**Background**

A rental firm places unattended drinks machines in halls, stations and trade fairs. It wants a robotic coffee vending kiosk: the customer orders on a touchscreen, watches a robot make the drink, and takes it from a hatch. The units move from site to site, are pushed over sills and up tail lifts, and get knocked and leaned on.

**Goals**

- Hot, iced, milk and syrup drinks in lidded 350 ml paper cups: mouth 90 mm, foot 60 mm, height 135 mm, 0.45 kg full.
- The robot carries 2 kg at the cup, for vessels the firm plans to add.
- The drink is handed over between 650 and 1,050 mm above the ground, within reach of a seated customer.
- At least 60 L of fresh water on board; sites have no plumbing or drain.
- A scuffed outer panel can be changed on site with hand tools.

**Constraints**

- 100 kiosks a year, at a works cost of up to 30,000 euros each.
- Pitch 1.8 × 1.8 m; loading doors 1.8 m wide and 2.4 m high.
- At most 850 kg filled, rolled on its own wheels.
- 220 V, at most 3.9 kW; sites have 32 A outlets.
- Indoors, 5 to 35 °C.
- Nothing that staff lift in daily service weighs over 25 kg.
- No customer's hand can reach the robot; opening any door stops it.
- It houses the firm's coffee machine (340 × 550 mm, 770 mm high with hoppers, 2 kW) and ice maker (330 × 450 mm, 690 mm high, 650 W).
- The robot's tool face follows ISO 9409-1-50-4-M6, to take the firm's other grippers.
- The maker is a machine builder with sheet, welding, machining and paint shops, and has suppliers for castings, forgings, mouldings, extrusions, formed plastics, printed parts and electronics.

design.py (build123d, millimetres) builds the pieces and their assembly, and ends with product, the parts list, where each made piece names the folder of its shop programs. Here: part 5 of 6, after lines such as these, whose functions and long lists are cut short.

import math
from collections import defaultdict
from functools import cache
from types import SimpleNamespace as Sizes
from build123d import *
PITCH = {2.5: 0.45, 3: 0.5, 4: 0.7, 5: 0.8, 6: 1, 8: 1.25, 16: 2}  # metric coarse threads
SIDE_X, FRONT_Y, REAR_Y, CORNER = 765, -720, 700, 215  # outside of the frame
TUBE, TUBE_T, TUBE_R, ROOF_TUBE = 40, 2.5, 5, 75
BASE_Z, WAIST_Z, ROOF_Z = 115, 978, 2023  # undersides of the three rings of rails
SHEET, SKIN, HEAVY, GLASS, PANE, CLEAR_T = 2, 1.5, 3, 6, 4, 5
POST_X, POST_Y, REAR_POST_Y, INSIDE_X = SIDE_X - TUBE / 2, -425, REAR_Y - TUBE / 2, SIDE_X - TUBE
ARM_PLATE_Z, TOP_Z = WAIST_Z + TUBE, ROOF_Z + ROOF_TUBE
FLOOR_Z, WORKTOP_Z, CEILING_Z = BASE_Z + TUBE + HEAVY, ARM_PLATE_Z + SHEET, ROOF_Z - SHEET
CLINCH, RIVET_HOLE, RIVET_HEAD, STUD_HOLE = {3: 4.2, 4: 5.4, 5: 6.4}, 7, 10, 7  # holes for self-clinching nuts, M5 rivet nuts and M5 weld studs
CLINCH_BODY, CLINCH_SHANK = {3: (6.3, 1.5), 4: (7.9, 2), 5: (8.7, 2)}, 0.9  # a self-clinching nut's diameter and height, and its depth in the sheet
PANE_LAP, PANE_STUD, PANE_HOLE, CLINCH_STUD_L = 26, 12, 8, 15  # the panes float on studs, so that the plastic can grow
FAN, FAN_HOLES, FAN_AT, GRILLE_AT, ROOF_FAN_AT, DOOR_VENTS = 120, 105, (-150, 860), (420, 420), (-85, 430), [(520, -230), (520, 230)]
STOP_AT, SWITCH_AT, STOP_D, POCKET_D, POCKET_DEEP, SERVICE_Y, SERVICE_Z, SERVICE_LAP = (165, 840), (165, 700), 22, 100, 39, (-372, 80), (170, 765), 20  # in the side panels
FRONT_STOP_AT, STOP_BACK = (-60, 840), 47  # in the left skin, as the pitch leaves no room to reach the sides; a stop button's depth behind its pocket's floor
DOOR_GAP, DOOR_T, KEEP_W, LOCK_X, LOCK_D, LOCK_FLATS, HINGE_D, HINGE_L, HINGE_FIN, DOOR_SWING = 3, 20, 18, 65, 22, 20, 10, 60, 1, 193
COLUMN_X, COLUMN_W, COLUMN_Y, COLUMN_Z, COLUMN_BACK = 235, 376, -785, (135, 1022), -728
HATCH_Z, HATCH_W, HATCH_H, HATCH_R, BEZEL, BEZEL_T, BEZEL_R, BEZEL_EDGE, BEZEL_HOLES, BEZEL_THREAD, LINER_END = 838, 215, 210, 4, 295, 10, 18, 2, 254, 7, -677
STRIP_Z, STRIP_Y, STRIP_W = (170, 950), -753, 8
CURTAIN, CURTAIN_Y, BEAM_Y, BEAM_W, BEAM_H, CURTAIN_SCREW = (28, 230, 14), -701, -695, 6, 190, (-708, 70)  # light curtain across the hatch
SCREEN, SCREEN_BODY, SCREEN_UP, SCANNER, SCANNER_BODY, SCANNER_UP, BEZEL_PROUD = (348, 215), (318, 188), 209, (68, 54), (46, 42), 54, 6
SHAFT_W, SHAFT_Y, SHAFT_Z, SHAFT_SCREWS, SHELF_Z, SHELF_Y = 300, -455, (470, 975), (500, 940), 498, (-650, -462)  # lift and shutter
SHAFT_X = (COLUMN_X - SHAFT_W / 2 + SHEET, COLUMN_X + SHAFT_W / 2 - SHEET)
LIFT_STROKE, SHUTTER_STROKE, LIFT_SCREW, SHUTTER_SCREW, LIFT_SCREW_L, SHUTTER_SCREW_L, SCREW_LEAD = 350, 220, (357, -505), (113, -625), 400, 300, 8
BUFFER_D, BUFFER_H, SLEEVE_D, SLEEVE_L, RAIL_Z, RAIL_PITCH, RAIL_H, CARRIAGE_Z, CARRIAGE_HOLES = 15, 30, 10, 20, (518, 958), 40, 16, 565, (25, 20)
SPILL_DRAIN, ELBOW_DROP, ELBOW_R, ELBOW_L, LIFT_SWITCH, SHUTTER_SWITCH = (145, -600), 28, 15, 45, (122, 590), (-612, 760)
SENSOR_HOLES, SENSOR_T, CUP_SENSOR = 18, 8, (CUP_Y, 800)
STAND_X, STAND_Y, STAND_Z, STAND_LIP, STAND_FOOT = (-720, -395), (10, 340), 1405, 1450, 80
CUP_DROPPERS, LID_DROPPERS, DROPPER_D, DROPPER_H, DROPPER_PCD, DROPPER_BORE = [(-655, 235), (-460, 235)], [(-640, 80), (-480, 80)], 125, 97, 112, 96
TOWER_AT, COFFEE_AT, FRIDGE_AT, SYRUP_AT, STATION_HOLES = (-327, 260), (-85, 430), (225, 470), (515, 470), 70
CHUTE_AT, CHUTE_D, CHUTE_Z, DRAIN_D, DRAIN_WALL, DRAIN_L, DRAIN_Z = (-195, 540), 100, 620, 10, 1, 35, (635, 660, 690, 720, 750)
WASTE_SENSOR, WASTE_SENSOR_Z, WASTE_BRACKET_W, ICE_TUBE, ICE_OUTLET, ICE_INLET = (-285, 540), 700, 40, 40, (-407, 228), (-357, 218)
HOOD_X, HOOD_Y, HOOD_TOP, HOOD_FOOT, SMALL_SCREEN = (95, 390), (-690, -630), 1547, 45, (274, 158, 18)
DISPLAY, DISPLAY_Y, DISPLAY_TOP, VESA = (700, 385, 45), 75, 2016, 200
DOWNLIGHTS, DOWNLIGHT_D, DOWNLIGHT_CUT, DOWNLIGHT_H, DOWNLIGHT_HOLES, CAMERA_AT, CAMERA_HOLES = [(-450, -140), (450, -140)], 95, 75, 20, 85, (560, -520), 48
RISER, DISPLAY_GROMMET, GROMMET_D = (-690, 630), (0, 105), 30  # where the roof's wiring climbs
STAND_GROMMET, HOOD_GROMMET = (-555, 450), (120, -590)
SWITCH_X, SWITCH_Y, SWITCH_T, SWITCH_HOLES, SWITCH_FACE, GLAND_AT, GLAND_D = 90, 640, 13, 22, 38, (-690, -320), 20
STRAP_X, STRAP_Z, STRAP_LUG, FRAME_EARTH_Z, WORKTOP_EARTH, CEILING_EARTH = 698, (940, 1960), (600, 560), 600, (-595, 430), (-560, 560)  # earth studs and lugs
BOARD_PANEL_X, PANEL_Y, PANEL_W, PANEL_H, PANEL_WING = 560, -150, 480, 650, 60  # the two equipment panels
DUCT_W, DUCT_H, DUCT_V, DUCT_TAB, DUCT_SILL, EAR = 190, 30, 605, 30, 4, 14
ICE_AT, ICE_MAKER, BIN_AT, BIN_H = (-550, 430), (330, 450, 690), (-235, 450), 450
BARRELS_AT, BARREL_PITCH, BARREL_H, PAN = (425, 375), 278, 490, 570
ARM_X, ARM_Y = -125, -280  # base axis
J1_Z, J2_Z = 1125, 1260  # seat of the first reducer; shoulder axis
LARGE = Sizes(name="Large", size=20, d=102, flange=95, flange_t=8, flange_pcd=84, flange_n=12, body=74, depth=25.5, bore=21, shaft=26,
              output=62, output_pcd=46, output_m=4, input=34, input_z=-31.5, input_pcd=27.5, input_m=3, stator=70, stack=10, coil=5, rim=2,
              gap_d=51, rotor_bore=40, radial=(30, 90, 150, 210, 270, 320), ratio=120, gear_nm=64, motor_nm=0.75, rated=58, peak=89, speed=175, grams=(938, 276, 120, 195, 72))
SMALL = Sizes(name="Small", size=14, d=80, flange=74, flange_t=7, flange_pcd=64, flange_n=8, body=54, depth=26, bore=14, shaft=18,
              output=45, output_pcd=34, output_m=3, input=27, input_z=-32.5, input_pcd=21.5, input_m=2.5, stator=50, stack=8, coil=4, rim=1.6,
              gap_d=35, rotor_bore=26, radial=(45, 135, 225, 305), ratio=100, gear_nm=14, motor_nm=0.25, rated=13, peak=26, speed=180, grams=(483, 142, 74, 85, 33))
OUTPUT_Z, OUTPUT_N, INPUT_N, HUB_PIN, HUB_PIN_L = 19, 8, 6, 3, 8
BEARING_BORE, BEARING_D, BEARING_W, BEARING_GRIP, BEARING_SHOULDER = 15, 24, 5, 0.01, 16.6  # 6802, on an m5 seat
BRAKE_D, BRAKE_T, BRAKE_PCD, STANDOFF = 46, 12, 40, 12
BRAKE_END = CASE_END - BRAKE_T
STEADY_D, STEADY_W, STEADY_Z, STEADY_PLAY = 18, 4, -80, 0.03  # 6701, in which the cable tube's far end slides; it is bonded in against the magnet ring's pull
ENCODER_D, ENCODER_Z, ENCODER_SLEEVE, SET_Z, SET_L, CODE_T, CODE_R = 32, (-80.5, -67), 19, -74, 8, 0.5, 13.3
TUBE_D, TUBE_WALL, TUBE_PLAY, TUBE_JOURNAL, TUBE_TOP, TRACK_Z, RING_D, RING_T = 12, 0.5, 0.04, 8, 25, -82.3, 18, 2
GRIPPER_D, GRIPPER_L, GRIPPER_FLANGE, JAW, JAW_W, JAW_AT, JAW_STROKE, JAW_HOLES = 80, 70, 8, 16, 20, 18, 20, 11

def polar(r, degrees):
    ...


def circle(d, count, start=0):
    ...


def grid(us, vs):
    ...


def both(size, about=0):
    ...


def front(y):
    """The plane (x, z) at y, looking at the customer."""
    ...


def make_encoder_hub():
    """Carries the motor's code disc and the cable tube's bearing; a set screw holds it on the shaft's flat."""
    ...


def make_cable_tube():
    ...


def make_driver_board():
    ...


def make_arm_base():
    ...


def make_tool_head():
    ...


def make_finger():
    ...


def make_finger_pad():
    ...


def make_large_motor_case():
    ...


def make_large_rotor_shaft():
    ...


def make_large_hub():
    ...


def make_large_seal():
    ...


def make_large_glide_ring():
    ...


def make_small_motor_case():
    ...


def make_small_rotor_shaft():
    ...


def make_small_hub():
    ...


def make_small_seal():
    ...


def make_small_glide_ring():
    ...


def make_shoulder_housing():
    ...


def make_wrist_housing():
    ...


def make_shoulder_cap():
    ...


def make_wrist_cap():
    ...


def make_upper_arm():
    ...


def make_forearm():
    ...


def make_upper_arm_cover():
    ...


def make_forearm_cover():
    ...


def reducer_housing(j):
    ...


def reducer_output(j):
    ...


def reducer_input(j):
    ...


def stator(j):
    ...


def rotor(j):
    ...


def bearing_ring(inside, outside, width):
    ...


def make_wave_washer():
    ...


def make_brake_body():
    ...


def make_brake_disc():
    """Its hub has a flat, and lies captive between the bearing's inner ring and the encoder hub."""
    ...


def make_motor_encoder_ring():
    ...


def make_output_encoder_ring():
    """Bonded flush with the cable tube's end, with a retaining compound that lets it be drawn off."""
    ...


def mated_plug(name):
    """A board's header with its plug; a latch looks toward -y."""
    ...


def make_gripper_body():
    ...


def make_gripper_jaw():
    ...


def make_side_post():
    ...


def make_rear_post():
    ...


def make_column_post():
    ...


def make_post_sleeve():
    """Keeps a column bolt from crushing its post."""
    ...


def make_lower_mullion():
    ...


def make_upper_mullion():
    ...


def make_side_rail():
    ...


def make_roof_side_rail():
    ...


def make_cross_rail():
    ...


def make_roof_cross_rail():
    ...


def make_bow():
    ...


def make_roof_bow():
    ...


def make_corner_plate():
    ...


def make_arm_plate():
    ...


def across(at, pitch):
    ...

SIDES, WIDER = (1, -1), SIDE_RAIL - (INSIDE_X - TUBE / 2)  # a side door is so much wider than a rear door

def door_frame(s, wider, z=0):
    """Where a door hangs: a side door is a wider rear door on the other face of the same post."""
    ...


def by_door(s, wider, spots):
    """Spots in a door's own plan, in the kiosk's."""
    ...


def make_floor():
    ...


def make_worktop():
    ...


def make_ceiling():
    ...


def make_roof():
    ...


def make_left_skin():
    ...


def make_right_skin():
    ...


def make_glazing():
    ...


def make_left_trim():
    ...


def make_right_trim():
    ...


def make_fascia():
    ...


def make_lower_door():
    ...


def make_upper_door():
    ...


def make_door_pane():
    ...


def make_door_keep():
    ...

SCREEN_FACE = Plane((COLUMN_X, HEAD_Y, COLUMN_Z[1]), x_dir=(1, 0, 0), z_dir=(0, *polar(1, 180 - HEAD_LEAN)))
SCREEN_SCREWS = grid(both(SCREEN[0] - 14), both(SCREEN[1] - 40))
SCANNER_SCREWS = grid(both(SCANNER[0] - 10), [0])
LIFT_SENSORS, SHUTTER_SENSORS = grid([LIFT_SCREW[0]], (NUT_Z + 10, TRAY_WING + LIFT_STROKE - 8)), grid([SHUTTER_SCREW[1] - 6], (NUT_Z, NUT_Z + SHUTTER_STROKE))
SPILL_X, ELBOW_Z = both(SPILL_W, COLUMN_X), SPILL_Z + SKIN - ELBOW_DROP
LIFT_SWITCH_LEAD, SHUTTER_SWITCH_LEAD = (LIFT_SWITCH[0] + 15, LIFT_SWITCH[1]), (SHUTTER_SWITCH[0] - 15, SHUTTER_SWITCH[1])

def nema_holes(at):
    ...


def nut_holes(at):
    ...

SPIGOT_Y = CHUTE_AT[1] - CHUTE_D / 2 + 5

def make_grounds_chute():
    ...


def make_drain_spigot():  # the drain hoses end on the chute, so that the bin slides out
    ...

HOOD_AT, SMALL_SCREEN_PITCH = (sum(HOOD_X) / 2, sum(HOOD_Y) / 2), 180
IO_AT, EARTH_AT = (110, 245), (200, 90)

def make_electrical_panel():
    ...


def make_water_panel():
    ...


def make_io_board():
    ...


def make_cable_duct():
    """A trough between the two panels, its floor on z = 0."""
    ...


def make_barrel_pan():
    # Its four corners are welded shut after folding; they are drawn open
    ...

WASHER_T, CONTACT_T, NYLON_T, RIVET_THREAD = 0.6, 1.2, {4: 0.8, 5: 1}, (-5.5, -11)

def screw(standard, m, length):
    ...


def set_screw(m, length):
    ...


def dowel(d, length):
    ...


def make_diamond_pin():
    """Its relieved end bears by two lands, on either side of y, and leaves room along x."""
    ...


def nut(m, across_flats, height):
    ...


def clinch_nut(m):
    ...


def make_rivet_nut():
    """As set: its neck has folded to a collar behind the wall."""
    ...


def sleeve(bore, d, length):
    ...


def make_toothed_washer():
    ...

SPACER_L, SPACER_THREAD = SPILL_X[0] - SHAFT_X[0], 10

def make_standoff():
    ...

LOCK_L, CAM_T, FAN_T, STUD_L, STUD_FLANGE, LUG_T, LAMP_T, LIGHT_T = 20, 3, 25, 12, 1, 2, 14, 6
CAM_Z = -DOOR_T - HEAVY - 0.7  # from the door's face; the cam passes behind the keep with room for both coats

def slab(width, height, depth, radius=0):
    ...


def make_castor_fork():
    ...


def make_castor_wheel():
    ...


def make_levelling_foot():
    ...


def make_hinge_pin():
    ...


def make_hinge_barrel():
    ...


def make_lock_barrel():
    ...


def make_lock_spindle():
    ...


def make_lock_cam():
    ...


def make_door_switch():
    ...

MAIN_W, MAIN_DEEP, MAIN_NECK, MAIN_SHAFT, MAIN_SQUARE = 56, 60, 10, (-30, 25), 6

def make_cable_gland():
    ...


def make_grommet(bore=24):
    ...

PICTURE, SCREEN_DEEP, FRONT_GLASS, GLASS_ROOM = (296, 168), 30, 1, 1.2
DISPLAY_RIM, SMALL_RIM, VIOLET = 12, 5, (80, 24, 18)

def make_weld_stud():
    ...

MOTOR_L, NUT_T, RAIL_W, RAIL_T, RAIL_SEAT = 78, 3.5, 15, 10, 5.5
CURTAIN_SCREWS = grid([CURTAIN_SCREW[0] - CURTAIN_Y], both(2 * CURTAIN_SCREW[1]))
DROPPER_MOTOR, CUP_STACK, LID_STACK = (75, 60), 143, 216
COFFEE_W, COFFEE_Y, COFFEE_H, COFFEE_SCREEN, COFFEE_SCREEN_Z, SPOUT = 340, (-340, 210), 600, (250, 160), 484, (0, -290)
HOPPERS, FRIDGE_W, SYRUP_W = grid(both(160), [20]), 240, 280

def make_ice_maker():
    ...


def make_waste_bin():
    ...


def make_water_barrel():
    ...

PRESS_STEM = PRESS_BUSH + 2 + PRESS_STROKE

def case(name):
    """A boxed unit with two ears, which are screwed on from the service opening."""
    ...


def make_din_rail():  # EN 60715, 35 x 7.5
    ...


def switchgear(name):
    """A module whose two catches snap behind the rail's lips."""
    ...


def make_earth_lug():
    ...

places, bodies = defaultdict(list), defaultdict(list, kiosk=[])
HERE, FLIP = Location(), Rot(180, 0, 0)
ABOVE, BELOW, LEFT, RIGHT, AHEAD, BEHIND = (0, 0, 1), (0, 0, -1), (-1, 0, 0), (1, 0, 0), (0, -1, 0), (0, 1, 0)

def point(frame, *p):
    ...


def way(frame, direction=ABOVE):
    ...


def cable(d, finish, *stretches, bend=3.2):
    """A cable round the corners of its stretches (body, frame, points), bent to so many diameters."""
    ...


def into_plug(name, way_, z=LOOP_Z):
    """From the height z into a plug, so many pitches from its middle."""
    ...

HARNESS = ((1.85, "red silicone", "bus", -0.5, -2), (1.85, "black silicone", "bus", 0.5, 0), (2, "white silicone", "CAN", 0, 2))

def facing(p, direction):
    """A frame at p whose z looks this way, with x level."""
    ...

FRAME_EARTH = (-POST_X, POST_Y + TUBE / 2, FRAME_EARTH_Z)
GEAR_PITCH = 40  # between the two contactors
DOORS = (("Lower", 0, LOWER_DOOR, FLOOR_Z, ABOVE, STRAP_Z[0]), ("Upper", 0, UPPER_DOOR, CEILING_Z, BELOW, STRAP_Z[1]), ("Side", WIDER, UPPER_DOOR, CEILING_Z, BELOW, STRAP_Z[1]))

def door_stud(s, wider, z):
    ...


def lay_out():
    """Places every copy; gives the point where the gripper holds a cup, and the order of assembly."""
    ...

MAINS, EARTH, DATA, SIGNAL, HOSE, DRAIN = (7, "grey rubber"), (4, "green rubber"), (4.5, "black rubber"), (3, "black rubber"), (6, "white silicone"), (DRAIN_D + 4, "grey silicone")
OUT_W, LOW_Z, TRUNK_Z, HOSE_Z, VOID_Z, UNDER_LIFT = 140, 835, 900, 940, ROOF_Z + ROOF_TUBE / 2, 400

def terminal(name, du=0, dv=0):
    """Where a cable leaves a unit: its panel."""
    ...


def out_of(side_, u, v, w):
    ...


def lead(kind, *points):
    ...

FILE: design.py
def lay_cables():
    lanes, risers = [PANEL_Y - DUCT_W / 2 + 6], []

    def link(kind, a, b):
        lead(kind, *out_of(*a), *out_of(*b)[::-1])

    def lane(kind, start, x):
        """From a terminal through the panel's window and along the duct, as far as x."""
        y, z = lanes[-1] + kind[0] / 2, FLOOR_Z + DUCT_V + DUCT_SILL + 8
        lanes.append(lanes[-1] + kind[0] + 0.5)
        return [*out_of(*start), (-BOARD_PANEL_X - OUT_W, y, z), (x, y, z)]

    def ducted(kind, start, x, z, *points):
        run = lane(kind, start, x)
        lead(kind, *run, (x, run[-1][1], z), *points)

    def direct(kind, start, z, *points):
        run = out_of(*start)
        lead(kind, *run, (*run[-1][:2], z), *points)

    def climbing(kind, start, z, *points):
        """Up beside the left rear post; the thickest cable takes the middle of the grommets."""
        du, dv = polar(9 * bool(risers), 36 * len(risers))
        risers.append(kind)
        x, y = RISER[0] + du, RISER[1] + dv
        through_rails = [(x, y, z + dv), (x, points[0][1], z + dv), (*points[0][:2], z + dv)] if z == VOID_Z else [(x, y, z)]
        direct(kind, start, TRUNK_Z + dv, (x, y, TRUNK_Z + dv), *through_rails, *points)

    def up_into(at, du, dv, z):
        return [(at[0] + du, at[1] + dv, z), (at[0] + du, at[1] + dv, WORKTOP_Z)]

    def out_of_lug(p, direction):
        return [point(facing(p, direction), 0, -v, 2.5) for v in (16, 70)]

    # supply, earth and stop circuit; the cord is wired to the site's own 32 A outlet
    cord, (x, y), (low, high) = (11, "black rubber"), (GLAND_AT[0], SWITCH_AT[0] - 15), both(MAIN_W, SWITCH_AT[1])  # 3 x 4 mm2 as far as the fused terminals
    lead(cord, (-634, REAR_Y + 60, 6), (-634, GLAND_AT[1] + 120, 6), (*GLAND_AT, 6), (*GLAND_AT, FLOOR_Z + 45), (x, y, FLOOR_Z + 45), (x, y, low))
    direct(cord, terminal("Leakage breaker", 0, 1), high + 65, (x, y, high + 65), (x, y, high))
    link(cord, terminal("Leakage breaker", 0, -1), terminal("Terminal blocks", 0, -1))
    link(EARTH, terminal("Terminal blocks", 54, -1), (-1, EARTH_AT[0], EARTH_AT[1] - 12, 5))
    lead(EARTH, *out_of(*terminal("Terminal blocks", 46, -1)), *out_of_lug(FRAME_EARTH, BEHIND)[::-1])
    lug, bend = out_of_lug((*WORKTOP_EARTH, ARM_PLATE_Z), BELOW)
    direct(EARTH, terminal("Terminal blocks", 40, 1), HOSE_Z, (*bend[:2], HOSE_Z), bend, lug)
    for (tier, wider, *_, z), (s, hand) in grid(DOORS, list(zip(SIDES, ("right", "left")))):  # a loop that lets the door swing
        on_door = out_of_lug(door_stud(s, wider, z), way(door_frame(s, wider), AHEAD))
        if tier == "Lower":
            fixed = out_of_lug((s * POST_X, REAR_Y - TUBE, z), AHEAD)
            fixed.append((s * STRAP_X, *fixed[1][1:]))
        else:
            fixed = out_of_lug((*by_door(s, wider, [STRAP_LUG])[0], CEILING_Z), BELOW)
        cable(*EARTH, ("kiosk", HERE, fixed), (f"{tier.lower()} {hand} door", HERE, on_door[::-1]))
    link(MAINS, terminal("Terminal blocks", -50, -1), terminal("Arm power supply", 95, 40))
    link(MAINS, terminal("Terminal blocks", 30, -1), terminal("Control power supply", 90, 40))
    link((5, "red rubber"), terminal("Arm power supply", 60, 40), terminal("Contactor", 8, -1))
    link((5, "red rubber"), terminal("Contactor", 8, 1), terminal("Contactor", -GEAR_PITCH, 1))
    link((5, "red rubber"), terminal("Contactor", -GEAR_PITCH, -1), terminal("Arm controller", 20, 45))
    link((5, "red rubber"), terminal("Control power supply", -90, 40), terminal("Fuse block", 20, -1))
    for k, target in enumerate((terminal("supply"), terminal("Computer", 55, 45), terminal("Router", 0, 25), terminal("Arm controller", 88, 20), terminal("Safety relay", 28, -1))):
        link(DATA, terminal("Fuse block", 12 - 7 * k, -1), target)
    for k, target in enumerate((terminal("Contactor", -10, -1), terminal("Contactor", -10 - GEAR_PITCH, -1), terminal("lift loop"), terminal("shutter loop"), terminal("Arm controller", -40, 45))):
        link(SIGNAL, terminal("Safety relay", 20 - 5 * k, -1), target)
    link(DATA, terminal("Safety relay", -25, -1), terminal("Arm controller", -65, 45))  # the bus's standby feed
    for k, target in enumerate((terminal("Arm controller", -60, -45), terminal("bus"), terminal("Router", -35, 0))):
        link(DATA, terminal("Computer", -40 + 30 * k, 45), target)
    fan = [(s * (SIDE_X - FAN_T), *FAN_AT) for s in SIDES]
    right_stop, left_stop = ([(s * (BOARD_PANEL_X + OUT_W), STOP_AT[0] - y, STOP_AT[1]) for y in (70, 7.5)] for s in SIDES)
    direct(SIGNAL, terminal("Safety relay", -30, 1), STOP_AT[1], *left_stop)
    # The front stop button is wired in series with the left one
    (x, z), left_end, front_end = FRONT_STOP_AT, POCKET_DEEP + STOP_BACK - SIDE_X - SHEET, FRONT_Y - SKIN + POCKET_DEEP + STOP_BACK
    lead(SIGNAL, (left_end, *STOP_AT), (left_end + 25, *STOP_AT), (left_end + 25, front_end + 35, z), (x, front_end + 35, z), (x, front_end, z))
    ducted(SIGNAL, terminal("Safety relay", -25, 1), BOARD_PANEL_X - 60, STOP_AT[1], *right_stop)
    ducted(SIGNAL, terminal("Safety relay", -20, 1), BOARD_PANEL_X - 70, STOP_AT[1] - 10, (*right_stop[0][:2], STOP_AT[1] - 10), *((x, y, SWITCH_AT[1]) for x, y, _ in right_stop))
    direct(SIGNAL, terminal("left fan"), FAN_AT[1], (-BOARD_PANEL_X - OUT_W, *FAN_AT), fan[1])
    ducted(SIGNAL, terminal("right fan"), BOARD_PANEL_X - 80, FAN_AT[1], (BOARD_PANEL_X + OUT_W, *FAN_AT), fan[0])
    for s in SIDES:
        x, y = s * (SWITCH_X - 12), SWITCH_Y + 12
        ducted(SIGNAL, terminal("Safety relay", 2.5 * s - 12.5, 1), x, LOW_Z, (x, y, LOW_Z), (x, y, FLOOR_Z + SWITCH_T))

    # arm, lift and shutter
    for d, finish, plug, way_, du in HARNESS:
        x, y, z = point(Pos(ARM_X, ARM_Y, J1_Z), *into_plug(f"{plug} in", way_)[-1])
        ducted((d, finish), terminal("Arm controller", 70 + 2 * du, 45), x, TRUNK_Z, (x, y, TRUNK_Z), (x, y, z))
    behind = SHAFT_Y + 25
    for k, (name, (x, y)) in enumerate((("lift", LIFT_SCREW), ("shutter", SHUTTER_SCREW))):
        for kind, start, u in ((DATA, terminal(f"{name} motor"), x + 14), (SIGNAL, terminal("Safety relay", -10 - 5 * k, -1), x - 14)):
            z = SHELF_Z - SHEET - MOTOR_L
            ducted(kind, start, u, LOW_Z, (u, behind, LOW_Z), (u, behind, z - 30), (u, y, z - 30), (u, y, z))
    x, z = LIFT_SWITCH_LEAD
    ducted(SIGNAL, terminal("Safety relay", -5, 1), x, LOW_Z, (x, behind, LOW_Z), (x, behind, z), (x, SHAFT_Y, z))
    x, (y, z) = SHAFT_X[1] + 30, SHUTTER_SWITCH_LEAD
    ducted(SIGNAL, terminal("Safety relay", 0, 1), x, LOW_Z, (x, y, LOW_Z), (x, y, z), (SPILL_X[1] + SWITCH_T, y, z))
    x = SHAFT_X[1] + 40
    ducted(SIGNAL, terminal("Arm controller", 45, 45), x, LOW_Z, (x, CUP_SENSOR[0], LOW_Z), (x, *CUP_SENSOR), (SHAFT_X[1], *CUP_SENSOR))
    for end, (x, z), (y, z2) in zip(("low", "high"), LIFT_SENSORS, SHUTTER_SENSORS):
        ducted(SIGNAL, terminal(f"lift {end}"), x, LOW_Z, (x, behind, LOW_Z), (x, behind, z), (x, SHAFT_Y, z))
        x = SHAFT_X[0] - (32 if end == "low" else 22)
        ducted(SIGNAL, terminal(f"shutter {end}"), x, LOW_Z, (x, y, LOW_Z), (x, y, z2), (SHAFT_X[0], y, z2))

    # column and hood
    def into_column(kind, start, x, y, *points):
        ducted(kind, start, x, LOW_Z, (x, behind, LOW_Z), (x, behind, UNDER_LIFT), (x, y, UNDER_LIFT), *points)

    into_column(SIGNAL, terminal("emblem lamp"), COLUMN_X, COLUMN_Y + SHEET + LAMP_T)
    for s, name in ((1, "right strip"), (-1, "left strip")):
        into_column(SIGNAL, terminal(name), COLUMN_X + s * 143, STRIP_Y, (COLUMN_X + s * (COLUMN_W / 2 - SHEET - LIGHT_T), STRIP_Y, UNDER_LIFT))
    for s in SIDES:
        x = COLUMN_X + s * (HATCH_W / 2 + SKIN + CURTAIN[2] / 2)
        into_column(SIGNAL, terminal("Safety relay", 7.5 + 2.5 * s, 1), x, CURTAIN_Y, (x, CURTAIN_Y, HATCH_Z - CURTAIN[1] / 2))
    chase, screen_v = COLUMN_BACK - 12, SCREEN_UP - 60
    for start, u, ends in ((terminal("Fuse block", -14, 1), -139, (-139, screen_v)), (terminal("Computer", -55, -40), -133, (-133, screen_v)), (terminal("Computer", -35, -40), 126, (0, SCANNER_UP))):
        x, back = COLUMN_X + u, point(SCREEN_FACE.location, *ends, -SCREEN_DEEP)
        into_column(DATA, start, x, chase, (x, chase, back[2]), *[(back[0], chase, back[2])] * (u > 0), back)
    (x, y), low, under_top = HOOD_GROMMET, HOOD_TOP - CLEAR_T - SMALL_SCREEN[1], WAIST_Z + 14
    lamp_z = low - VIOLET[1] / 2
    to_data, to_power = ([(x + du, y, low + 40), (x + du, HOOD_AT[1] + SMALL_SCREEN[2] / 2, low + 40)] for du in (-6, 0))
    to_lamp = [(x + 6, y, lamp_z), (x + 6, HOOD_AT[1], lamp_z), (HOOD_AT[0] - VIOLET[0] / 2, HOOD_AT[1], lamp_z)]
    for kind, start, du, ends in ((DATA, terminal("Computer", -15, -40), -6, to_data), (SIGNAL, terminal("Fuse block", -7, 1), 0, to_power), (SIGNAL, terminal("violet lamp"), 6, to_lamp)):
        ducted(kind, start, 20 + du, under_top - 60, (20 + du, y, under_top - 60), (20 + du, y, under_top), (x + du, y, under_top), *ends)

    # stations
    for k, at in enumerate((COFFEE_AT, FRIDGE_AT, SYRUP_AT)):
        ducted(MAINS, terminal("Terminal blocks", -54 + 14 * k, 1), at[0] - 10, TRUNK_Z, *up_into(at, -10, 0, TRUNK_Z))
    ducted(SIGNAL, terminal("ice tower"), TOWER_AT[0] + 13, TRUNK_Z, *up_into(TOWER_AT, 13, -8, TRUNK_Z))
    ice_top = FLOOR_Z + ICE_MAKER[2]
    direct(MAINS, terminal("Terminal blocks", 54, 1), TRUNK_Z + 20, (ICE_AT[0] - 100, ICE_AT[1], TRUNK_Z + 20), (ICE_AT[0] - 100, ICE_AT[1], ice_top))
    lead(SIGNAL, *up_into(TOWER_AT, -8, 8, TRUNK_Z)[::-1], (ICE_AT[0] + 50, TOWER_AT[1] + 60, TRUNK_Z), (ICE_AT[0] + 50, TOWER_AT[1] + 60, ice_top))
    for name, du in (("milk pump", 2), ("rinse valve", 8)):
        ducted(SIGNAL, terminal(name), FRIDGE_AT[0] + du, TRUNK_Z, *up_into(FRIDGE_AT, du, -10, TRUNK_Z))
    to_probe = up_into(FRIDGE_AT, -3, 12, TRUNK_Z)
    ducted(DATA, terminal("Computer", 25, -40), to_probe[0][0], TRUNK_Z, *to_probe)
    ducted(SIGNAL, terminal("waste level"), WASTE_SENSOR[0], LOW_Z, (*WASTE_SENSOR, LOW_Z), (*WASTE_SENSOR, WASTE_SENSOR_Z))
    for k, (x, y) in enumerate(CUP_DROPPERS + LID_DROPPERS):
        gx, gy, over, y = STAND_GROMMET[0] - 6 + 4 * k, STAND_GROMMET[1], STAND_Z + DROPPER_MOTOR[1] + 25, y + DROPPER_MOTOR[0]
        direct(SIGNAL, terminal(f"dropper {k + 1}"), TRUNK_Z, (gx, gy, TRUNK_Z), (gx, gy, over), (gx, y, over), (x, y, over), (x, y, STAND_Z + DROPPER_MOTOR[1]))
    for name, unit_, dv in (("water pump", "Water pump", 60), ("valves", "Barrel valves", 15), ("tank level", "Transfer tank", 90)):
        lead(SIGNAL, *lane(SIGNAL, terminal(name), BOARD_PANEL_X + OUT_W), *out_of(*terminal(unit_, 0, dv))[::-1])

    # roof
    for kind, start, du in ((MAINS, terminal("Terminal blocks", 20, 1), -5), (DATA, terminal("Computer", 5, -40), 5)):
        x, y, z = DISPLAY_GROMMET[0] + du, DISPLAY_GROMMET[1], DISPLAY_TOP - 60
        climbing(kind, start, VOID_Z, (x, y, z), (x, DISPLAY_Y, z))
    climbing(DATA, terminal("Router", 35, 0), VOID_Z, (*CAMERA_AT, CEILING_Z))
    for name, at in zip(("left downlight", "right downlight"), DOWNLIGHTS):
        climbing(SIGNAL, terminal(name), VOID_Z, (*at, CEILING_Z + DOWNLIGHT_H))
    z = CEILING_Z - 45
    for k, (s, wider) in enumerate(grid(SIDES, [0, WIDER])):
        (x, y), = by_door(s, wider, [(SWITCH_X - wider, SWITCH_Y + 8)])
        climbing(SIGNAL, terminal("Safety relay", 15 + 5 * k, 1), z, *[(x, RISER[1] - 30, z)] * (s * wider > 0), (x, y, z), (x, y, CEILING_Z - SWITCH_T))
    climbing(EARTH, terminal("Terminal blocks", 32, 1), z, *out_of_lug((*CEILING_EARTH, CEILING_Z), BELOW)[::-1])
    climbing(SIGNAL, terminal("Fuse block", 0, 1), VOID_Z, *((ROOF_FAN_AT[0] - FAN / 2 - u, ROOF_FAN_AT[1], ROOF_Z + 10) for u in (30, 0)))

    # water, milk, ice and drain; each hose end has a clip, and cables and hoses are tied to the rails, which is not drawn
    for k, (x, y) in enumerate(grid(both(BARREL_PITCH, BARRELS_AT[0]), both(BARREL_PITCH, BARRELS_AT[1]))):
        neck, valve, over = FLOOR_Z + SKIN + BARREL_H, out_of(*terminal("Barrel valves", 20 + 20 * k, -10)), FLOOR_Z + BARREL_H + 130 - 10 * k
        lead(HOSE, (x, y, neck), (x, y, over), (valve[1][0], y, over), (*valve[1][:2], over), *valve[::-1])
    link(HOSE, terminal("Barrel valves", -70, 0), terminal("Water pump", 0, -60))
    link(HOSE, terminal("Water pump", 0, 0), terminal("Transfer tank", 80, 60))
    for k, ends in enumerate((up_into(COFFEE_AT, 10, 0, HOSE_Z), up_into(SYRUP_AT, 10, -8, HOSE_Z), [(*ICE_AT, HOSE_Z), (*ICE_AT, ice_top)], up_into(FRIDGE_AT, 10, 8, HOSE_Z))):
        direct(HOSE, terminal("Transfer tank", -90 + 25 * k, -100), HOSE_Z, *ends)
    # The milk stays in the fridge up to two short hoses; after each milk drink, pump and hose are flushed from the tank into the drip tray
    for s, to in ((-1, COFFEE_AT[0] + COFFEE_W / 2), (1, SYRUP_AT[0] - SYRUP_W / 2)):
        lead(HOSE, *((x, COFFEE_AT[1], WORKTOP_Z + 380) for x in (FRIDGE_AT[0] + s * FRIDGE_W / 2, to)))
    # The ice climbs in an insulated tube of 25 bore, with bends of 150
    cable(ICE_TUBE, "black rubber", ("kiosk", HERE, [(*ICE_OUTLET, ice_top), (*ICE_OUTLET, ice_top + 45), (*ICE_INLET, WORKTOP_Z - 47), (*ICE_INLET, WORKTOP_Z)]), bend=150 / ICE_TUBE)
    (x, y), ice_side, spigot = CHUTE_AT, ICE_AT[0] + ICE_MAKER[0] / 2, SPIGOT_Y - DRAIN_L
    for z, at, du, dv in zip(DRAIN_Z[2:], (TOWER_AT, COFFEE_AT, SYRUP_AT), (13, 0, -4), (8, -14, 14)):
        lead(DRAIN, *up_into(at, du, dv, z + 30)[::-1], (x, y - 160, z), (x, spigot, z))
    lowest, z = DRAIN_Z[:2]
    lead(DRAIN, (ice_side, y - 160, z + 30), (ice_side + 40, y - 160, z + 30), (x, y - 160, z), (x, spigot, z))
    lead(DRAIN, (SPILL_DRAIN[0], SPILL_DRAIN[1] + ELBOW_L, ELBOW_Z), (SPILL_DRAIN[0], SHAFT_Y + 75, ELBOW_Z), (x, y - 160, lowest), (x, spigot, lowest))


def made(material, finish, **more):
    return {"material": material, "finish": finish, **more}


def unit(name, material, finish, grams, *threads):
    return {"bought": name, "material": material, "finish": finish, "grams": grams, "threads": [t for some in threads for t in some]}


def tapped(m, spots, z0, z1, male=False, pitch=None, plane=Plane.XY):
    return [{"male": male, "d": m, "pitch": pitch or PITCH[m], "from": point(plane.location, *p, z0), "to": point(plane.location, *p, z1)} for p in spots]


def joint_pieces(j):
    reducer = f"strain wave reducer, hollow unit {j.size} of the high torque series, {j.ratio} to 1, {j.gear_nm} N m on average, bore {j.bore}"
    motor = f"frameless torque motor {j.stator} x {j.stack}, bore {j.rotor_bore}, {j.motor_nm} N m, 48 V"
    return {f"{j.name} motor case": made(ALUMINIUM, "aluminium"), f"{j.name} rotor shaft": made("steel C45", "blackened steel"),
            f"{j.name} hub": made("aluminium 7075-T6", "aluminium"), f"{j.name} seal": made("foam", "black rubber"), f"{j.name} glide ring": made("PET", "black plastic"),
            f"{j.name} reducer housing": unit(reducer, "alloy steel", "grey steel", j.grams[0]),
            f"{j.name} reducer output": unit(reducer, "bearing steel", "bright steel", j.grams[1], tapped(j.output_m, circle(j.output_pcd, OUTPUT_N), OUTPUT_Z, OUTPUT_Z - 1.5 * j.output_m - 0.5)),
            f"{j.name} reducer input": unit(reducer, "alloy steel", "bright steel", j.grams[2], tapped(j.input_m, circle(j.input_pcd, INPUT_N), j.input_z, j.input_z + 4.5)),
            f"{j.name} stator": unit(motor, "laminated silicon steel and copper", "copper", j.grams[3]),
            f"{j.name} rotor": unit(motor, "steel ring with neodymium magnets", "nickel", j.grams[4])}


ALUMINIUM, CASTING, ARM_PAINT = "aluminium 6061-T6", "aluminium A356", "#dedad6 paint"
BRAKE, GRIPPER = "spring-applied brake 0.6 N m, 24 V 6 W, bore 15 with a flat, 46 x 12", "electric gripper actuator, servo motor with holding brake, rack and pinion, 48 V, 50 N, stroke 40, CAN with a 120 ohm terminator"
ARM_PIECES = {
    "Arm base": made(ALUMINIUM, ARM_PAINT), "Shoulder housing": made(CASTING, ARM_PAINT), "Upper arm": made(CASTING, ARM_PAINT),
    "Forearm": made(CASTING, ARM_PAINT), "Wrist housing": made(CASTING, ARM_PAINT), "Tool head": made(ALUMINIUM, "black anodised aluminium"),
    "Shoulder cap": made("PA12", ARM_PAINT), "Wrist cap": made("PA12", ARM_PAINT), "Upper arm cover": made("PA12", "#7d94bd paint"), "Forearm cover": made("PA12", "#7d94bd paint"),
    "Cable tube": made("stainless steel 304", "stainless steel"), "Encoder hub": made(ALUMINIUM, "aluminium"), "Driver board": made("FR4", "green"),
    "Finger": made(ALUMINIUM, "black anodised aluminium"), "Finger pad": made("silicone", "black rubber"),
    **joint_pieces(LARGE), **joint_pieces(SMALL),
    "Bearing inner ring": {"bought": "BEARING 6802"}, "Bearing outer ring": {"bought": "BEARING 6802"},
    **{f"Tube bearing {ring} ring": unit("ball bearing 6701, 12 x 18 x 4, shielded", "bearing steel", "bright steel", grams) for ring, grams in (("inner", 1.1), ("outer", 2))},
    "Wave washer": unit("wave spring washer for bearing 6802, 23.6 x 19.8 x 0.3, free height 2.1, 30 N", "spring steel", "bright steel", 0.3) | {"flexible": True},
    **{name: unit(f"{kind} upright header with its plug", "pa6", colour, grams) for name, kind, colour, grams in (
        ("Bus plug", "Micro-Fit 3.0, 2 ways, 8.5 A,", "black plastic", 1.2), ("Motor plug", "Micro-Fit 3.0, 3 ways, 8.5 A,", "black plastic", 1.7),
        ("CAN plug", "JST GH, 2 ways,", "white plastic", 0.2), ("Brake plug", "JST PH, 2 ways, 2 A,", "white plastic", 0.3))},
    "Brake body": unit(BRAKE, "mild steel S235", "zinc steel", 85, tapped(3, circle(BRAKE_PCD, 3, 60), BRAKE_END, BRAKE_END + 7)),
    "Brake disc": unit(BRAKE, "steel hub with linings", "black linings", 15),
    "Motor encoder ring": unit("reflective optical code disc 31 x 20, absolute", "aluminium", "aluminium", 0.6),
    "Output encoder ring": unit("two-pole magnet ring 18 x 12 x 2, N48SH, magnetised across its diameter", "sintered neodymium magnet", "nickel", 2.1),
    "Gripper body": unit(GRIPPER, "aluminium", "black anodised aluminium", 520),
    "Gripper jaw": unit(GRIPPER, "steel", "blackened steel", 45, tapped(3, grid([0], both(JAW_HOLES)), JAW / 2, 0)),
    "Diamond pin": unit("diamond locating pin 3 x 8, hardened, shank p6, head g6 and 4 long", "steel", "bright steel", 0.4),
    "Standoff": unit("hexagon standoff M3 x 12, male and female", "brass", "brass", 2.5, tapped(3, [(0, 0)], 0, -6, True), tapped(3, [(0, 0)], STANDOFF, STANDOFF - 6)),
}

TUBING, PLATE, STAINLESS, HARD_STAINLESS = "mild steel S235", "steel DC01", "stainless steel 304", "hardened stainless steel"
BLACK, GREY, SLATE, YELLOW = "#1e1e21 paint", "#666562 paint", "#53565d paint", "#d9b830 paint"
CASTOR_UNIT, HINGE_UNIT = "low swivel castor, top plate 100 x 85, 75 x 38 nylon, 300 kg", "weld-on barrel hinge, 10 across, 60 long"
LOCK_UNIT, RAIL_UNIT = "quarter-turn lock 22 x 20 with detent; its key stays in while it is open, and is the door's pull", "profile rail and carriage miniature 15, standard, 440 long, 4.61 kN"
TOUCH_UNIT, SCANNER_UNIT = "touch monitor 13.3 inch for panel mounting, 24 V 15 W", "code scanner module, 5 V 2 W"
UPPER_UNIT, SMALL_UNIT = "signage display 30 inch, case 700 x 385, VESA 200, 220 V 50 W", "open-frame display 11.6 inch, 24 V 8 W"
COFFEE_UNIT, TOWER_UNIT = "automatic coffee machine with pump, two boilers and milk frother, 220 V 2000 W, with thermostat and thermal fuse", "ice dispensing tower with insulated hopper and full switch, 24 V 10 W"
MAIN_UNIT, KEY_UNIT = "main switch 220 V 32 A, two poles, for a 22 mm hole", "key selector switch 22 mm, three positions, sprung to the middle, 2 NO"
AXIS = [(0, 0)]
FEET = tapped(6, across((0, 0), STATION_HOLES), 0, 12)


def stepper(name, length):
    whole = f"lead screw stepper motor 17 x 48 with a spring-applied brake of 0.5 N m, Tr8 x {SCREW_LEAD}, {length} long, 24 V 2 A"
    return {f"{name} motor": unit(whole, "laminated steel", "black paint", 560, tapped(3, nema_holes((0, 0)), 0, -4.5)),
            f"{name} screw": unit(whole, STAINLESS, "bright steel", round(0.33 * length)), f"{name} nut": unit(whole, "brass", "brass", 14, tapped(3, nut_holes((0, 0)), 0, -NUT_T))}


def boxed(name, whole, material, finish, grams):
    return {name: unit(whole, material, finish, grams)}


KIOSK_PIECES = {
    **{name: made(TUBING, BLACK) for name in ("Side post", "Rear post", "Column post", "Post sleeve", "Lower mullion", "Upper mullion", "Side rail", "Roof side rail", "Cross rail", "Roof cross rail",
                                              "Bow", "Roof bow", "Corner plate", "Arm plate", "Floor", "Door keep", "Cup guide")},
    **{name: made(PLATE, BLACK) for name in ("Ceiling", "Dispenser stand", "Stand cheek", "Display hanger")},
    **{name: made(PLATE, GREY) for name in ("Left skin", "Right skin", "Side panel", "Service cover", "Lower door", "Upper door", "Side door")},
    **{name: made(PLATE, SLATE) for name in ("Roof", "Fascia", "Column", "Column floor", "Screen housing", "Screen cheek", "Screen lug", "Hatch liner", "Emblem panel")},
    **{name: made(STAINLESS, "stainless steel") for name in ("Worktop", "Grounds chute", "Drain spigot", "Lift shaft", "Motor shelf", "Lift tray", "Lift canopy", "Shutter bracket", "Press bracket", "Barrel pan", "Press spring",
                                                             "Spill pan", "Sensor bracket")},
    **{name: made("galvanised steel DX51D", "zinc steel") for name in ("Electrical panel", "Water panel", "Cable duct")},
    **{name: made("acrylic", "clear") for name in ("Door pane", "Magazine tube", "Clear box", "Lift hood")},
    "Clear box lid": unit("toughened glass 5 thick, with ground edges", "glass", "clear", 1240),
    "Side pane": made("PC", "clear"), "Glazing": made("PC", "clear smoke grey"), "Left trim": made(PLATE, YELLOW), "Right trim": made(PLATE, YELLOW),
    "Hatch bezel": made("acrylic", "#c9c9c9 plastic"), "Emblem diffuser": made("acrylic", "white plastic"), "Shutter": made("PC", "#23252c plastic"), "Shutter rib": made("PC", "#55575c plastic"),
    "Low rack": made(STAINLESS, BLACK), "High rack": made(STAINLESS, BLACK), "Canopy post": made(ALUMINIUM, "aluminium"),
    "Shutter guide": made("acetal (POM)", "black plastic"), "Press pad": made("acetal (POM)", "black plastic"), "Cup mat": made("silicone", "black rubber"), "IO board": made("FR4", "green"),
    "Castor fork": unit(CASTOR_UNIT, "steel", "black paint", 750), "Castor wheel": unit(CASTOR_UNIT, "pa6", "black plastic", 180),
    "Levelling foot": unit("levelling foot M16 x 100, steel base 80, 800 kg", "steel", "zinc steel", 420, tapped(16, AXIS, 35, 135, True)),
    "Nut M16": {"bought": "ISO4032 M16"}, "Nut M5": {"bought": "ISO4032 M5"}, **{f"Clinch nut M{m}": {"bought": f"CLINCH M{m}"} for m in CLINCH}, "Clinch stud": {"bought": f"STUD M5x{CLINCH_STUD_L}"},
    **{f"Hardened clinch nut M{m}": unit(f"hardened self-clinching nut M{m} for stainless sheet", HARD_STAINLESS, "stainless steel", grams, tapped(m, AXIS, CLINCH_BODY[m][1], -CLINCH_SHANK))
       for m, grams in zip(CLINCH, (0.3, 0.6, 0.7))},
    "Hardened clinch stud": unit(f"hardened self-clinching stud M5 x {CLINCH_STUD_L} for stainless sheet", HARD_STAINLESS, "stainless steel", 2.3, tapped(5, AXIS, 2, CLINCH_STUD_L, True)),
    "Nylon washer M4": {"bought": "NYLON M4"}, "Nylon washer M5": unit("wide nylon washer 5.3 x 15 x 1", "pa6", "white plastic", 0.2),
    "Contact washer": unit("serrated contact washer 5.3 x 16 x 1.2", "spring steel", "zinc steel", 1.6),
    "Pan spacer": unit(f"hexagon standoff M4 x {SPACER_L:g}, female at both ends", STAINLESS, "stainless steel", 11, tapped(4, AXIS, 0, SPACER_THREAD), tapped(4, AXIS, SPACER_L, SPACER_L - SPACER_THREAD)),
    "Drain elbow": unit("weld elbow 10 x 1, 90 degrees, with long ends", STAINLESS, "stainless steel", 15),
    "Rivet nut": unit("blind rivet nut M5, countersunk head, sheet 1.7-3.5, steel", "steel", "zinc steel", 1.9, tapped(5, AXIS, *RIVET_THREAD)) | {"set": True},
    "Toothed washer": unit("toothed lock washer for M5, outside teeth", "spring steel", "zinc steel", 0.2),
    "Hinge pin": unit(HINGE_UNIT, TUBING, BLACK, 23), "Hinge barrel": unit(HINGE_UNIT, TUBING, GREY, 13),
    "Lock barrel": unit(LOCK_UNIT, "zinc", "chrome", 36, tapped(LOCK_D, AXIS, 0, -LOCK_L, True, 1.5)), "Lock spindle": unit(LOCK_UNIT, "zinc", "chrome", 24, tapped(5, AXIS, CAM_Z - CAM_T, CAM_Z + 9)),
    "Lock nut": unit("lock nut M22 x 1.5", "steel", "zinc steel", 9, tapped(LOCK_D, AXIS, 0, 5, pitch=1.5)), "Lock cam": unit("cam 40 for quarter-turn locks, square hole 8", "steel", "zinc steel", 19),
    "Door switch": unit("coded magnetic safety switch, 2 channels, 24 V", "PBT", "red plastic", 45), "Door magnet": unit("coded actuator for a safety switch", "PBT", "red plastic", 15),
    "Fan": unit("axial fan 120 x 120 x 25, 24 V 4 W, 135 m3/h, M4 inserts", "PBT", "black plastic", 160, tapped(4, grid(both(FAN_HOLES), both(FAN_HOLES)), 0, 10)),
    "Stop button": unit("emergency stop button 22 mm, 40 mm head, twist release, 2 NC", "pa6", "red plastic", 56, tapped(STOP_D, AXIS, 0, -20, True, 1.5)),
    "Stop pocket": unit("recessed pocket for an emergency stop, 100 across", "pa6", "yellow plastic", 70),
    "Main switch": unit(MAIN_UNIT, "pa6", "light grey plastic", 150, tapped(STOP_D, AXIS, -HEAVY, MAIN_NECK, True, 1.5)), "Main switch shaft": unit(MAIN_UNIT, "steel", "zinc steel", 24),
    "Main switch knob": unit("lockable handle for a main switch, square 6", "pa6", "red plastic", 20),
    "Key switch": unit(KEY_UNIT, "pa6", "black plastic", 45, tapped(STOP_D, AXIS, 0, -20, True, 1.5)), "Key": unit(KEY_UNIT, "brass", "nickel", 30),
    "Edge grommet": unit("rubber edge strip for 2 mm sheet, joined to a ring", "rubber", "black rubber", 9),
    **{f"Curtain {end}": unit(f"safety light curtain {end}, type 4, for fingers of 14 mm, 190 high, 24 V 3 W", "aluminium", "yellow paint", 130, tapped(3, CURTAIN_SCREWS, 0, 6)) for end in ("sender", "receiver")},
    "Level sensor": unit("flat ultrasonic level switch, 30 to 600 mm, 24 V, PNP", "PBT", "black plastic", 15),
    "Stop button nut": unit("fixing nut M22 x 1.5", "pa6", "grey plastic", 4, tapped(STOP_D, AXIS, 0, 5, pitch=1.5)),
    "Cable gland": unit("nylon cable gland, thread M20 x 1.5, for a cord of 11 to 12 mm", "pa6", "light grey plastic", 13, tapped(GLAND_D, AXIS, 0, -10, True, 1.5)),
    "Gland nut": unit("lock nut M20 x 1.5, nylon", "pa6", "light grey plastic", 2, tapped(GLAND_D, AXIS, 0, 5, pitch=1.5)),
    "Grommet": unit("open rubber grommet with lead-in, hole 30, bore 24", "rubber", "black rubber", 3),
    "Blind grommet": unit("blind rubber grommet with lead-in, hole 30", "rubber", "black rubber", 6),
    "Touchscreen": unit(TOUCH_UNIT, "aluminium and glass", "black plastic", 1500, tapped(3, SCREEN_SCREWS, 0, BEZEL_PROUD - 1)), "Touchscreen picture": unit(TOUCH_UNIT, "glass", "#c9cacb plastic", 120),
    "Scanner": unit(SCANNER_UNIT, "ABS", "#23252c plastic", 80, tapped(3, SCANNER_SCREWS, 0, BEZEL_PROUD - 1)), "Scanner window": unit(SCANNER_UNIT, "glass", "#b9c0dc plastic", 5),
    "Upper display": unit(UPPER_UNIT, "steel and glass", "black plastic", 5200, tapped(6, grid(both(VESA), both(VESA)), 0, 12)), "Upper picture": unit(UPPER_UNIT, "glass", "#4b5a78 plastic", 600),
    "Small display": unit(SMALL_UNIT, "steel and glass", "#8a8a90 paint", 600, tapped(4, grid(both(SMALL_SCREEN_PITCH), [SMALL_SCREEN[2] / 2]), 0, -8, plane=front(SMALL_SCREEN[1] / 2).offset(8))),
    "Small picture": unit(SMALL_UNIT, "glass", "#1d1a1c plastic", 100), "Violet lamp": unit("violet LED lamp 24 V 2 W", "PC", "#b828e0 plastic", 30),
    "Emblem lamp": unit("LED backlight panel 24 V 8 W", "aluminium", "white plastic", 650), "Light strip": unit("LED light bar 800, 24 V 8 W", "aluminium", "white plastic", 140),
    "Weld stud": unit("weld stud M5 x 12, ISO 13918 PT, stainless A2", STAINLESS, "stainless steel", 1.6, tapped(5, AXIS, 2, STUD_L, True)),

    "Downlight": unit("LED downlight 24 V 7 W", "aluminium", "white plastic", 180, tapped(3, across((0, 0), DOWNLIGHT_HOLES), 0, -5)),
    "Camera": unit("pan and tilt network camera, 5 W", "ABS", "white plastic", 260, tapped(4, across((0, 0), CAMERA_HOLES), 0, -8)),
    **stepper("Lift", LIFT_SCREW_L), **stepper("Shutter", SHUTTER_SCREW_L),
    "Lift rail": unit(RAIL_UNIT, "bearing steel", "bright steel", 466),
    "Lift carriage": unit(RAIL_UNIT, "bearing steel", "bright steel", 59, tapped(3, grid(both(CARRIAGE_HOLES[0]), both(CARRIAGE_HOLES[1])), RAIL_H, RAIL_H - 5)),
    "Rubber buffer": unit("rubber buffer 15 x 30, stud M4 x 6", "rubber", "black rubber", 8, tapped(4, AXIS, 0, -6, True)),
    "Stop sleeve": unit("round aluminium standoff 10 x 20, tapped M5 through", "aluminium", "aluminium", 3, tapped(5, AXIS, 0, SLEEVE_L)),
    "End sensor": unit("flat convergent light sensor, 2 to 12 mm, 24 V, PNP", "PBT", "black plastic", 12), "Cup sensor": unit("flat light sensor with background suppression, 200 mm, 24 V, PNP", "PBT", "black plastic", 12),
    **{name: unit(f"{name.lower()} for 90 mm, 24 V 5 W, with drop sensor", "ABS", "black plastic", 900, tapped(4, circle(DROPPER_PCD, 2, 90), 0, 8)) for name in ("Cup dropper", "Lid dropper")},
    "Coffee machine": unit(COFFEE_UNIT, "steel", "#232326 paint", 44500, FEET), "Coffee screen": unit(COFFEE_UNIT, "glass", "#0c0c0e plastic", 100), "Bean hopper": unit(COFFEE_UNIT, "PC", "#2e2018 plastic", 1450),
    "Ice tower": unit(TOWER_UNIT, "steel", "#18181a paint", 6000, FEET), "Drip tray": unit(TOWER_UNIT, STAINLESS, "stainless steel", 450),
    "Milk fridge": unit("milk fridge 16 L, 220 V 70 W, with an RS-485 temperature probe, a milk pump of 24 V 12 W and a rinse valve of 24 V 5 W inside", "steel", "#232326 paint", 15000, FEET), "Syrup unit": unit("syrup dispenser, four pumped channels with milk and water outlet, 220 V 100 W", "steel", "#3a3c42 paint", 20000, FEET),
    "Ice maker": unit("nugget ice maker 90 kg a day, with feed pump and an input for a full switch, 220 V 650 W", STAINLESS, "stainless steel", 45000), "Waste bin": unit("waste bin 45 L with strainer", "PP", "grey plastic", 1500),
    "Water barrel": unit("water barrel 19 L with suction lance and vented cap, full", "PC", "#7fa8d8 plastic", 19700),
    "Cup stack": unit("paper cups 90, nested", "card", "#dcc9ab paint", 300) | {"prop": True}, "Cup": unit("paper cup 90, 350 ml", "card", "#e6e2da paint", 11) | {"prop": True},
    "Lid stack": unit("cup lids 90, nested", "PP", "#1c1c1e plastic", 240) | {"prop": True}, "Cup bag": unit("bag of paper cups", "PP", "#2f6fb5 plastic", 120) | {"prop": True},
    "Press bush": unit("flanged bronze bush 8 x 12 x 17", "sintered bronze", "bronze", 9), "Press stem": unit("shoulder screw 8 x 25, M6", STAINLESS, "stainless steel", 17, tapped(6, AXIS, -PRESS_STEM, -PRESS_STEM - 11, True)),
    **boxed("Arm power supply", "chassis-mount switching supply with ears, 48 V 600 W, 12.5 A, 225 x 124 x 41", "aluminium", "aluminium", 950),
    **boxed("Control power supply", "chassis-mount switching supply with ears, 24 V 350 W, 14.6 A, 215 x 115 x 30", "aluminium", "aluminium", 760),
    **boxed("Arm controller", "motion controller with CAN and its 120 ohm terminator, brake chopper and a separate standby input for its bus, 48 V and 24 V, 20 W", "aluminium", "black paint", 1300),
    **boxed("Computer", "fanless industrial computer, 24 V 25 W", "aluminium", "black paint", 1100), **boxed("Router", "4G router with PoE, 24 V 10 W", "steel", "black paint", 300),
    **boxed("Transfer tank", "vented water tank 5 L with level sensors, full", "PP", "white plastic", 5700), **boxed("Water pump", "diaphragm pump 24 V 30 W", "PP", "black plastic", 1100),
    **boxed("Barrel valves", "four solenoid valves on a manifold, 24 V 5 W each", "PP", "white plastic", 520),
    "DIN rail": unit("top hat rail 35 x 7.5, 420 long", "steel", "zinc steel", 140), "Earth lug": unit("tubular cable lug 4 mm2, hole 7", "copper", "tin", 3),
    "Leakage breaker": unit("leakage circuit breaker 220 V 32 A, 30 mA, two poles", "pa6", "light grey plastic", 220), "Terminal blocks": unit("fused terminal blocks 220 V 32 A, with neutral and earth", "pa6", "grey plastic", 420),
    "Fuse block": unit("fuse terminals 24 V, eight ways with fuses of 1 to 8 A", "pa6", "grey plastic", 170),
    "Contactor": unit("contactor 48 V 25 A, coil 24 V, with mirror contact", "pa6", "light grey plastic", 240), "Safety relay": unit("configurable safety relay 24 V, twelve inputs of two channels, six outputs, monitored reset", "pa6", "yellow plastic", 450),
}
PIECES = {name: piece if "bought" in piece else {"folder": name.lower().replace(" ", "_"), **piece} for name, piece in (KIOSK_PIECES | ARM_PIECES).items()}
SCREWS = {"Screw": "ISO4762", "Set screw": "ISO4026", "Button screw": "ISO7380", "Countersunk screw": "ISO10642", "Dowel": "ISO2338"}


def copies(piece, shape):
    return [at * shape for at in places[piece]]


# Taught points, as J1, J2, J3 and J5; the jaws hold a cup 82 above its foot
BY_DROPPERS, BY_COFFEE, BY_PRESS, UNDER_PRESS, BY_LIFT, CUP_GRIP = (2, 5, 37, 162), (-65, 5, 52, 30), (-146, 0, 41, 34), (-127.7, -1.1, 34.8, 62.3), (-121, 10, 45, 219), -2
UNDER_LIDS, AT_LIDS, PRESSING = (-5, 30.8, 21.1, 145), (-5, 33.3, 16.8, 145), (-127.7, 2.5, 34.8, 62.3)  # the rim rises into the dropper's throat; the lid passes 6 under the press pad
INTO_LIFT, ON_LIFT = [(-132.1, 6.6, 45.6, 207.9), (-148.7, 5.6, 41.7, 191.3)], (-164.5, 3.1, 33.4, 175.5)  # a straight line past the canopy's posts


def pose(seconds, base, shoulder, elbow, heading, others=()):
    return {"move": {"J1": base, "J2": shoulder, "J3": elbow, "J4": elbow - shoulder, "J5": heading, **dict(others)}, "seconds": seconds}


if __name__ == "__main__":
    cup_point, order = lay_out()
    assembly = Compound(children=[
        *copies("Arm base", make_arm_base()),  # Arm base
        *copies("Large seal", make_large_seal()),  # Large seal
        *copies("Large glide ring", make_large_glide_ring()),  # Large glide ring
        *copies("Large reducer housing", reducer_housing(LARGE)),  # Large reducer housing
        *copies("Large reducer output", reducer_output(LARGE)),  # Large reducer output
        *copies("Large reducer input", reducer_input(LARGE)),  # Large reducer input
        *copies("Large motor case", make_large_motor_case()),  # Large motor case
        *copies("Large stator", stator(LARGE)),  # Large stator
        *copies("Large rotor shaft", make_large_rotor_shaft()),  # Large rotor shaft
        *copies("Large rotor", rotor(LARGE)),  # Large rotor
        *copies("Bearing outer ring", bearing_ring(18.3, BEARING_D, BEARING_W)),  # Bearing outer ring
        *copies("Bearing inner ring", bearing_ring(BEARING_BORE, 17.9, BEARING_W)),  # Bearing inner ring
        *copies("Wave washer", make_wave_washer()),  # Wave washer
        *copies("Tube bearing outer ring", bearing_ring(14.9, STEADY_D, STEADY_W)),  # Tube bearing outer ring
        *copies("Tube bearing inner ring", bearing_ring(TUBE_D, 14.5, STEADY_W)),  # Tube bearing inner ring
        *copies("Encoder hub", make_encoder_hub()),  # Encoder hub
        *copies("Set screw M2.5x8", set_screw(2.5, SET_L)),  # Set screw M2.5x8
        *copies("Screw M2.5x18", screw("ISO4762", 2.5, 18)),  # Screw M2.5x18
        *copies("Diamond pin", make_diamond_pin()),  # Diamond pin
        *copies("Brake body", make_brake_body()),  # Brake body
        *copies("Brake disc", make_brake_disc()),  # Brake disc
        *copies("Motor encoder ring", make_motor_encoder_ring()),  # Motor encoder ring
        *copies("Output encoder ring", make_output_encoder_ring()),  # Output encoder ring
        *copies("Large hub", make_large_hub()),  # Large hub
        *copies("Cable tube", make_cable_tube()),  # Cable tube
        *copies("Driver board", make_driver_board()),  # Driver board
        *copies("Bus plug", mated_plug("Bus plug")),  # Bus plug
        *copies("Motor plug", mated_plug("Motor plug")),  # Motor plug
        *copies("CAN plug", mated_plug("CAN plug")),  # CAN plug
        *copies("Brake plug", mated_plug("Brake plug")),  # Brake plug
        *copies("Screw M3x18", screw("ISO4762", 3, 18)),  # Screw M3x18
        *copies("Standoff", make_standoff()),  # Standoff
        *copies("Screw M4x10", screw("ISO4762", 4, 10)),  # Screw M4x10
        *copies("Button screw M3x6", screw("ISO7380", 3, 6)),  # Button screw M3x6
        *copies("Shoulder housing", make_shoulder_housing()),  # Shoulder housing
        *copies("Shoulder cap", make_shoulder_cap()),  # Shoulder cap
        *copies("Screw M3x8", screw("ISO4762", 3, 8)),  # Screw M3x8
        *copies("Countersunk screw M4x12", screw("ISO10642", 4, 12)),  # Countersunk screw M4x12
        *copies("Upper arm", make_upper_arm()),  # Upper arm
        *copies("Upper arm cover", make_upper_arm_cover()),  # Upper arm cover
        *copies("Forearm", make_forearm()),  # Forearm
        *copies("Small seal", make_small_seal()),  # Small seal
        *copies("Small glide ring", make_small_glide_ring()),  # Small glide ring
        *copies("Small reducer housing", reducer_housing(SMALL)),  # Small reducer housing
        *copies("Small reducer output", reducer_output(SMALL)),  # Small reducer output
        *copies("Small reducer input", reducer_input(SMALL)),  # Small reducer input
        *copies("Small motor case", make_small_motor_case()),  # Small motor case
        *copies("Small stator", stator(SMALL)),  # Small stator
        *copies("Small rotor shaft", make_small_rotor_shaft()),  # Small rotor shaft
        *copies("Small rotor", rotor(SMALL)),  # Small rotor
        *copies("Small hub", make_small_hub()),  # Small hub
        *copies("Forearm cover", make_forearm_cover()),  # Forearm cover
        *copies("Wrist housing", make_wrist_housing()),  # Wrist housing
        *copies("Wrist cap", make_wrist_cap()),  # Wrist cap
        *copies("Tool head", make_tool_head()),  # Tool head
        *copies("Dowel 6x10", dowel(6, 10)),  # Dowel 6x10
        *copies("Gripper body", make_gripper_body()),  # Gripper body
        *copies("Finger", make_finger()),  # Finger
        *copies("Finger pad", make_finger_pad()),  # Finger pad
        *copies("Gripper jaw", make_gripper_jaw()),  # Gripper jaw
        *copies("Screw M3x12", screw("ISO4762", 3, 12)),  # Screw M3x12
        *copies("Screw M6x16", screw("ISO4762", 6, 16)),  # Screw M6x16
        *copies("Side post", make_side_post()),  # Side post
        *copies("Rear post", make_rear_post()),  # Rear post
        *copies("Side rail", make_side_rail()),  # Side rail
        *copies("Roof side rail", make_roof_side_rail()),  # Roof side rail
        *copies("Cross rail", make_cross_rail()),  # Cross rail
        *copies("Roof cross rail", make_roof_cross_rail()),  # Roof cross rail
        *copies("Bow", make_bow()),  # Bow
        *copies("Roof bow", make_roof_bow()),  # Roof bow
        *copies("Corner plate", make_corner_plate()),  # Corner plate
        *copies("Castor fork", make_castor_fork()),  # Castor fork
        *copies("Castor wheel", make_castor_wheel()),  # Castor wheel
        *copies("Screw M8x12", screw("ISO4762", 8, 12)),  # Screw M8x12
        *copies("Levelling foot", make_levelling_foot()),  # Levelling foot
        *copies("Nut M16", nut(16, 24, 14.8)),  # Nut M16
        *copies("Arm plate", make_arm_plate()),  # Arm plate
        *copies("Floor", make_floor()),  # Floor
        *copies("Column post", make_column_post()),  # Column post
        *copies("Lower mullion", make_lower_mullion()),  # Lower mullion
        *copies("Upper mullion", make_upper_mullion()),  # Upper mullion
        *copies("Post sleeve", make_post_sleeve()),  # Post sleeve
        *copies("Grommet", make_grommet()),  # Grommet
        *copies("Worktop", make_worktop()),  # Worktop
        *copies("Ceiling", make_ceiling()),  # Ceiling
        *copies("Grounds chute", make_grounds_chute()),  # Grounds chute
        *copies("Drain spigot", make_drain_spigot()),  # Drain spigot
        *copies("Rivet nut", make_rivet_nut()),  # Rivet nut
        *copies("Weld stud", make_weld_stud()),  # Weld stud
        *copies("Earth lug", make_earth_lug()),  # Earth lug
        *copies("Toothed washer", make_toothed_washer()),  # Toothed washer
        *copies("Nut M5", nut(5, 8, 4.7)),  # Nut M5
        *copies("Clinch nut M5", clinch_nut(5)),  # Clinch nut M5
        *copies("Hardened clinch nut M5", clinch_nut(5)),  # Hardened clinch nut M5
        *copies("Clinch nut M4", clinch_nut(4)),  # Clinch nut M4
        *copies("Hardened clinch nut M4", clinch_nut(4)),  # Hardened clinch nut M4
        *copies("Button screw M5x16", screw("ISO7380", 5, 16)),  # Button screw M5x16
        *copies("Lower door", make_lower_door()),  # Lower door
        *copies("Door keep", make_door_keep()),  # Door keep
        *copies("Door magnet", slab(36, 13, SWITCH_T, 2)),  # Door magnet
        *copies("Hinge pin", make_hinge_pin()),  # Hinge pin
        *copies("Hinge barrel", make_hinge_barrel()),  # Hinge barrel
        *copies("Lock barrel", make_lock_barrel()),  # Lock barrel
        *copies("Door switch", make_door_switch()),  # Door switch
        *copies("Screw M4x20", screw("ISO4762", 4, 20)),  # Screw M4x20
        *copies("Lock spindle", make_lock_spindle()),  # Lock spindle
        *copies("Lock nut", nut(LOCK_D, 27, 5)),  # Lock nut
        *copies("Lock cam", make_lock_cam()),  # Lock cam
        *copies("Button screw M5x10", screw("ISO7380", 5, 10)),  # Button screw M5x10
        *copies("Upper door", make_upper_door()),  # Upper door
        *copies("Door pane", make_door_pane()),  # Door pane
        *copies("Electrical panel", make_electrical_panel()),  # Electrical panel
        *copies("Clinch nut M3", clinch_nut(3)),  # Clinch nut M3
        *copies("Hardened clinch nut M3", clinch_nut(3)),  # Hardened clinch nut M3
        *copies("Arm power supply", case("Arm power supply")),  # Arm power supply
        *copies("Control power supply", case("Control power supply")),  # Control power supply
        *copies("Arm controller", case("Arm controller")),  # Arm controller
        *copies("Computer", case("Computer")),  # Computer
        *copies("Router", case("Router")),  # Router
        *copies("Button screw M4x8", screw("ISO7380", 4, 8)),  # Button screw M4x8
        *copies("DIN rail", make_din_rail()),  # DIN rail
        *copies("Leakage breaker", switchgear("Leakage breaker")),  # Leakage breaker
        *copies("Terminal blocks", switchgear("Terminal blocks")),  # Terminal blocks
        *copies("Fuse block", switchgear("Fuse block")),  # Fuse block
        *copies("Contactor", switchgear("Contactor")),  # Contactor
        *copies("Safety relay", switchgear("Safety relay")),  # Safety relay
        *copies("Button screw M4x6", screw("ISO7380", 4, 6)),  # Button screw M4x6
        *copies("IO board", make_io_board()),  # IO board
        *copies("Button screw M5x8", screw("ISO7380", 5, 8)),  # Button screw M5x8
        *copies("Water panel", make_water_panel()),  # Water panel
        *copies("Transfer tank", case("Transfer tank")),  # Transfer tank
        *copies("Water pump", case("Water pump")),  # Water pump
        *copies("Barrel valves", case("Barrel valves")),  # Barrel valves
        *copies("Cable duct", make_cable_duct()),  # Cable duct
        *copies("Barrel pan", make_barrel_pan()),  # Barrel pan
        *copies("Water barrel", make_water_barrel()),  # Water barrel
        *copies("Ice maker", make_ice_maker()),  # Ice maker
        *copies("Waste bin", make_waste_bin()),  # Waste bin
        *copies("Cable gland", make_cable_gland()),  # Cable gland
        *copies("Gland nut", nut(GLAND_D, 26, 5)),  # Gland nut
        *copies("Glazing", make_glazing()),  # Glazing
        *copies("Left trim", make_left_trim()),  # Left trim
        *copies("Right trim", make_right_trim()),  # Right trim
        *copies("Roof", make_roof()),  # Roof
        *copies("Fascia", make_fascia()),  # Fascia
        *copies("Left skin", make_left_skin()),  # Left skin
        *copies("Right skin", make_right_skin()),  # Right skin
        *copies("Nylon washer M5", sleeve(5.3, 15, NYLON_T[5])),  # Nylon washer M5
        *copies("Button screw M5x20", screw("ISO7380", 5, 20)),  # Button screw M5x20
